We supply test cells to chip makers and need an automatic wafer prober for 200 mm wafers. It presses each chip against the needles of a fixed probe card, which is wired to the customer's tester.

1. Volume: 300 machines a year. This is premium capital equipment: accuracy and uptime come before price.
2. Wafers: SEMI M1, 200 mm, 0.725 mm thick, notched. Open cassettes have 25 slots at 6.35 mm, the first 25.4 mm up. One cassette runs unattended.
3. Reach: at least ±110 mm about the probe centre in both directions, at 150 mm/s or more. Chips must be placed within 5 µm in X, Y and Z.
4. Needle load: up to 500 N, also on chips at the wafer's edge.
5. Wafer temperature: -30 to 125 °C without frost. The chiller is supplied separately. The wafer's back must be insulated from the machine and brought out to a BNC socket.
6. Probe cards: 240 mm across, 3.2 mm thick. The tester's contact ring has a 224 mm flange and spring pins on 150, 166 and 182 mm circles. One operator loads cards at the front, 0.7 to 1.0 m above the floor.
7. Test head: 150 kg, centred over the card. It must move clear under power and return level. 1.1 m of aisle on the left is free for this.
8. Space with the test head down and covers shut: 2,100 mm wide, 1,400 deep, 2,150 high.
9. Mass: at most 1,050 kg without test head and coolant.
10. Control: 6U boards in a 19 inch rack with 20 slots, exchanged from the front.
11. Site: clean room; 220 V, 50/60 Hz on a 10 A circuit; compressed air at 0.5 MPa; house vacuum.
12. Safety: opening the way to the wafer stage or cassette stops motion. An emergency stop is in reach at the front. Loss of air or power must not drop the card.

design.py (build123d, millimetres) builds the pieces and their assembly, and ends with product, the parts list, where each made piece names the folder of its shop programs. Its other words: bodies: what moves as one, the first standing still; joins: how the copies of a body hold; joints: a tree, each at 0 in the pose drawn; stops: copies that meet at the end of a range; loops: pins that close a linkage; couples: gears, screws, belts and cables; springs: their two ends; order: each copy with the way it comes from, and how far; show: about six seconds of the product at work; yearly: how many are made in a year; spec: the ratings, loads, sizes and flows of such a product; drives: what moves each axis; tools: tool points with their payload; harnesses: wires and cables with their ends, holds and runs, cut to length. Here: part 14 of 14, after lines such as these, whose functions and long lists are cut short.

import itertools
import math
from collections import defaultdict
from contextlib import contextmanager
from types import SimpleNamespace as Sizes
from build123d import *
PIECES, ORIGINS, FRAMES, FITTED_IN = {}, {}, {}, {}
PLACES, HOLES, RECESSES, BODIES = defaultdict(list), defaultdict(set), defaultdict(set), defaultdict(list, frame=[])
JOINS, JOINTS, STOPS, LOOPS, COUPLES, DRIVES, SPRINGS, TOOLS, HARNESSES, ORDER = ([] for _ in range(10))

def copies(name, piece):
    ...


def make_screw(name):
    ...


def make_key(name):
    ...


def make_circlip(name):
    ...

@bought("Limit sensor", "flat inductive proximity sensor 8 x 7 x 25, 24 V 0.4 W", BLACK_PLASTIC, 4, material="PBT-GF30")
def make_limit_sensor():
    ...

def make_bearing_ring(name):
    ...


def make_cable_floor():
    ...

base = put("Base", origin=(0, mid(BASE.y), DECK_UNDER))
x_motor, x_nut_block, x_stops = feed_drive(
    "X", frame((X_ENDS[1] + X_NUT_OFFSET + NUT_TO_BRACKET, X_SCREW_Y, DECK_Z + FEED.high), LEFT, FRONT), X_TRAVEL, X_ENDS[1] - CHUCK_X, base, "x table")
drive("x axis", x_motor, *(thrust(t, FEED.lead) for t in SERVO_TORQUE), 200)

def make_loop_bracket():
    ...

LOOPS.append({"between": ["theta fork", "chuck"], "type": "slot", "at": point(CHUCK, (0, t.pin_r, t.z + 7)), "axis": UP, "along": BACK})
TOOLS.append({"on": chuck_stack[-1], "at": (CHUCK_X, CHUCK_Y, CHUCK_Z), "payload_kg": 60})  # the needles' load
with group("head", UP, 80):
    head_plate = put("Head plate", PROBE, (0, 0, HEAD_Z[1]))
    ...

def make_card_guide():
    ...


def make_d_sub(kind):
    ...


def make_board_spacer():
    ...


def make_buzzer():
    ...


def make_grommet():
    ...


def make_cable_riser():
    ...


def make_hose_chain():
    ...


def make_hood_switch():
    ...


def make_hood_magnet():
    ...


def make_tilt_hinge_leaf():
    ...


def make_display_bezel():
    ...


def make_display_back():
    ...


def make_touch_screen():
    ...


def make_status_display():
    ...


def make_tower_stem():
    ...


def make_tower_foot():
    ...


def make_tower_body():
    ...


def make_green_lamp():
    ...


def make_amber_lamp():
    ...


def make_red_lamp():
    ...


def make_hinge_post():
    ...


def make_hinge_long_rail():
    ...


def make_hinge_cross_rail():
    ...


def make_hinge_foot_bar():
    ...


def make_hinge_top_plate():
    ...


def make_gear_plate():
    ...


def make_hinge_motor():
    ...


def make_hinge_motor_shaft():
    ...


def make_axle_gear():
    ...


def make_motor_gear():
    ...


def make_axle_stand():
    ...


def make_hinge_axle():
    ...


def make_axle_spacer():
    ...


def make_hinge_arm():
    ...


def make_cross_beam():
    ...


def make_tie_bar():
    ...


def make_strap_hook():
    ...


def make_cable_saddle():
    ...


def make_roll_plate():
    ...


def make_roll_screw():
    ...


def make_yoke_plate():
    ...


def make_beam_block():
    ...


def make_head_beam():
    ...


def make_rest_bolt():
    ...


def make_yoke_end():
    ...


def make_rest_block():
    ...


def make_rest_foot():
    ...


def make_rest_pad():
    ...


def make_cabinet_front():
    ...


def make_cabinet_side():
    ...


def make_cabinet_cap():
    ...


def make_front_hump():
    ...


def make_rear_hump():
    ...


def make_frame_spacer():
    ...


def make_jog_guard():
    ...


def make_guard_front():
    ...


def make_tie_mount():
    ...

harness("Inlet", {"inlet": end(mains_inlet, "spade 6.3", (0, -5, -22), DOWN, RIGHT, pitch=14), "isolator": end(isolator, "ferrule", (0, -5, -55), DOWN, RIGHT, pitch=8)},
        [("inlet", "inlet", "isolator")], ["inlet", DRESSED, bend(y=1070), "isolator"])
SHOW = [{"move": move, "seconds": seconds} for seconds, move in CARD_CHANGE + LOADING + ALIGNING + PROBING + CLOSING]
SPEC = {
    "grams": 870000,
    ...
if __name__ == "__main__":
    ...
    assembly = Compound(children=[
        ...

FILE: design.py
        *copies("Tilt hinge leaf", make_tilt_hinge_leaf()),  # Tilt hinge leaf
        *copies("Display back", make_display_back()),  # Display back
        *copies("Display bezel", make_display_bezel()),  # Display bezel
        *copies("Touch screen", make_touch_screen()),  # Touch screen
        *copies("Status display", make_status_display()),  # Status display
        *copies("Tower stem", make_tower_stem()),  # Tower stem
        *copies("Tower foot", make_tower_foot()),  # Tower foot
        *copies("Tower body", make_tower_body()),  # Tower body
        *copies("Green lamp", make_green_lamp()),  # Green lamp
        *copies("Amber lamp", make_amber_lamp()),  # Amber lamp
        *copies("Red lamp", make_red_lamp()),  # Red lamp
        *copies("Hinge post", make_hinge_post()),  # Hinge post
        *copies("Hinge long rail", make_hinge_long_rail()),  # Hinge long rail
        *copies("Hinge cross rail", make_hinge_cross_rail()),  # Hinge cross rail
        *copies("Hinge foot bar", make_hinge_foot_bar()),  # Hinge foot bar
        *copies("Hinge top plate", make_hinge_top_plate()),  # Hinge top plate
        *copies("Gear plate", make_gear_plate()),  # Gear plate
        *copies("Hinge motor", make_hinge_motor()),  # Hinge motor
        *copies("Hinge motor shaft", make_hinge_motor_shaft()),  # Hinge motor shaft
        *copies("Cap screw M12x40", make_screw("Cap screw M12x40")),  # Cap screw M12x40
        *copies("Motor gear", make_motor_gear()),  # Motor gear
        *copies("Cabinet front", make_cabinet_front()),  # Cabinet front
        *copies("Cabinet cap", make_cabinet_cap()),  # Cabinet cap
        *copies("Jog guard", make_jog_guard()),  # Jog guard
        *copies("Guard front", make_guard_front()),  # Guard front
        *copies("Hinge axle", make_hinge_axle()),  # Hinge axle
        *copies("Key 14x9x25", make_key("Key 14x9x25")),  # Key 14x9x25
        *copies("Hinge arm", make_hinge_arm()),  # Hinge arm
        *copies("Cross beam", make_cross_beam()),  # Cross beam
        *copies("Tie bar", make_tie_bar()),  # Tie bar
        *copies("Strap hook", make_strap_hook()),  # Strap hook
        *copies("Cable saddle", make_cable_saddle()),  # Cable saddle
        *copies("Cap screw M8x45", make_screw("Cap screw M8x45")),  # Cap screw M8x45
        *copies("Axle spacer", make_axle_spacer()),  # Axle spacer
        *copies("Bearing 6210 outer", make_bearing_ring("Bearing 6210 outer")),  # Bearing 6210 outer
        *copies("Bearing 6210 inner", make_bearing_ring("Bearing 6210 inner")),  # Bearing 6210 inner
        *copies("Axle stand", make_axle_stand()),  # Axle stand
        *copies("Key 14x9x50", make_key("Key 14x9x50")),  # Key 14x9x50
        *copies("Axle gear", make_axle_gear()),  # Axle gear
        *copies("Circlip 48", make_circlip("Circlip 48")),  # Circlip 48
        *copies("Front hump", make_front_hump()),  # Front hump
        *copies("Rear hump", make_rear_hump()),  # Rear hump
        *copies("Frame spacer", make_frame_spacer()),  # Frame spacer
        *copies("Cabinet side", make_cabinet_side()),  # Cabinet side
        *copies("Rest bolt", make_rest_bolt()),  # Rest bolt
        *copies("Roll plate", make_roll_plate()),  # Roll plate
        *copies("Yoke plate", make_yoke_plate()),  # Yoke plate
        *copies("Beam block", make_beam_block()),  # Beam block
        *copies("Head beam", make_head_beam()),  # Head beam
        *copies("Yoke end", make_yoke_end()),  # Yoke end
        *copies("Rest block", make_rest_block()),  # Rest block
        *copies("Rest foot", make_rest_foot()),  # Rest foot
        *copies("Rest pad", make_rest_pad()),  # Rest pad
        *copies("Roll screw", make_roll_screw()),  # Roll screw
        *copies("Cable floor", make_cable_floor()),  # Cable floor
        *copies("Loop bracket", make_loop_bracket()),  # Loop bracket
        *copies("Hose chain", make_hose_chain()),  # Hose chain
        *copies("Cable riser", make_cable_riser()),  # Cable riser
        *copies("Hood switch", make_hood_switch()),  # Hood switch
        *copies("Hood magnet", make_hood_magnet()),  # Hood magnet
        *copies("Buzzer", make_buzzer()),  # Buzzer
        *copies("Grommet", make_grommet()),  # Grommet
        *copies("Card guide", make_card_guide()),  # Card guide
        *copies("Board spacer", make_board_spacer()),  # Board spacer
        *copies("Tie mount", make_tie_mount()),  # Tie mount
        *copies("D-sub 9", make_d_sub("D-sub 9")),  # D-sub 9
        *copies("D-sub 15", make_d_sub("D-sub 15")),  # D-sub 15
        *copies("D-sub 25", make_d_sub("D-sub 25")),  # D-sub 25
        *copies("D-sub 37", make_d_sub("D-sub 37")),  # D-sub 37
    ])

product = {
    "name": "Automatic 200 mm wafer prober",
    "yearly": 300,
    "pieces": PIECES,
    "bodies": BODIES,
    "joins": JOINS,
    "joints": JOINTS,
    "stops": STOPS,
    "loops": LOOPS,
    "couples": COUPLES,
    "springs": SPRINGS,
    "drives": DRIVES,
    "tools": TOOLS,
    "harnesses": HARNESSES,
    "order": ORDER,
    "show": SHOW,
    "spec": SPEC,
}
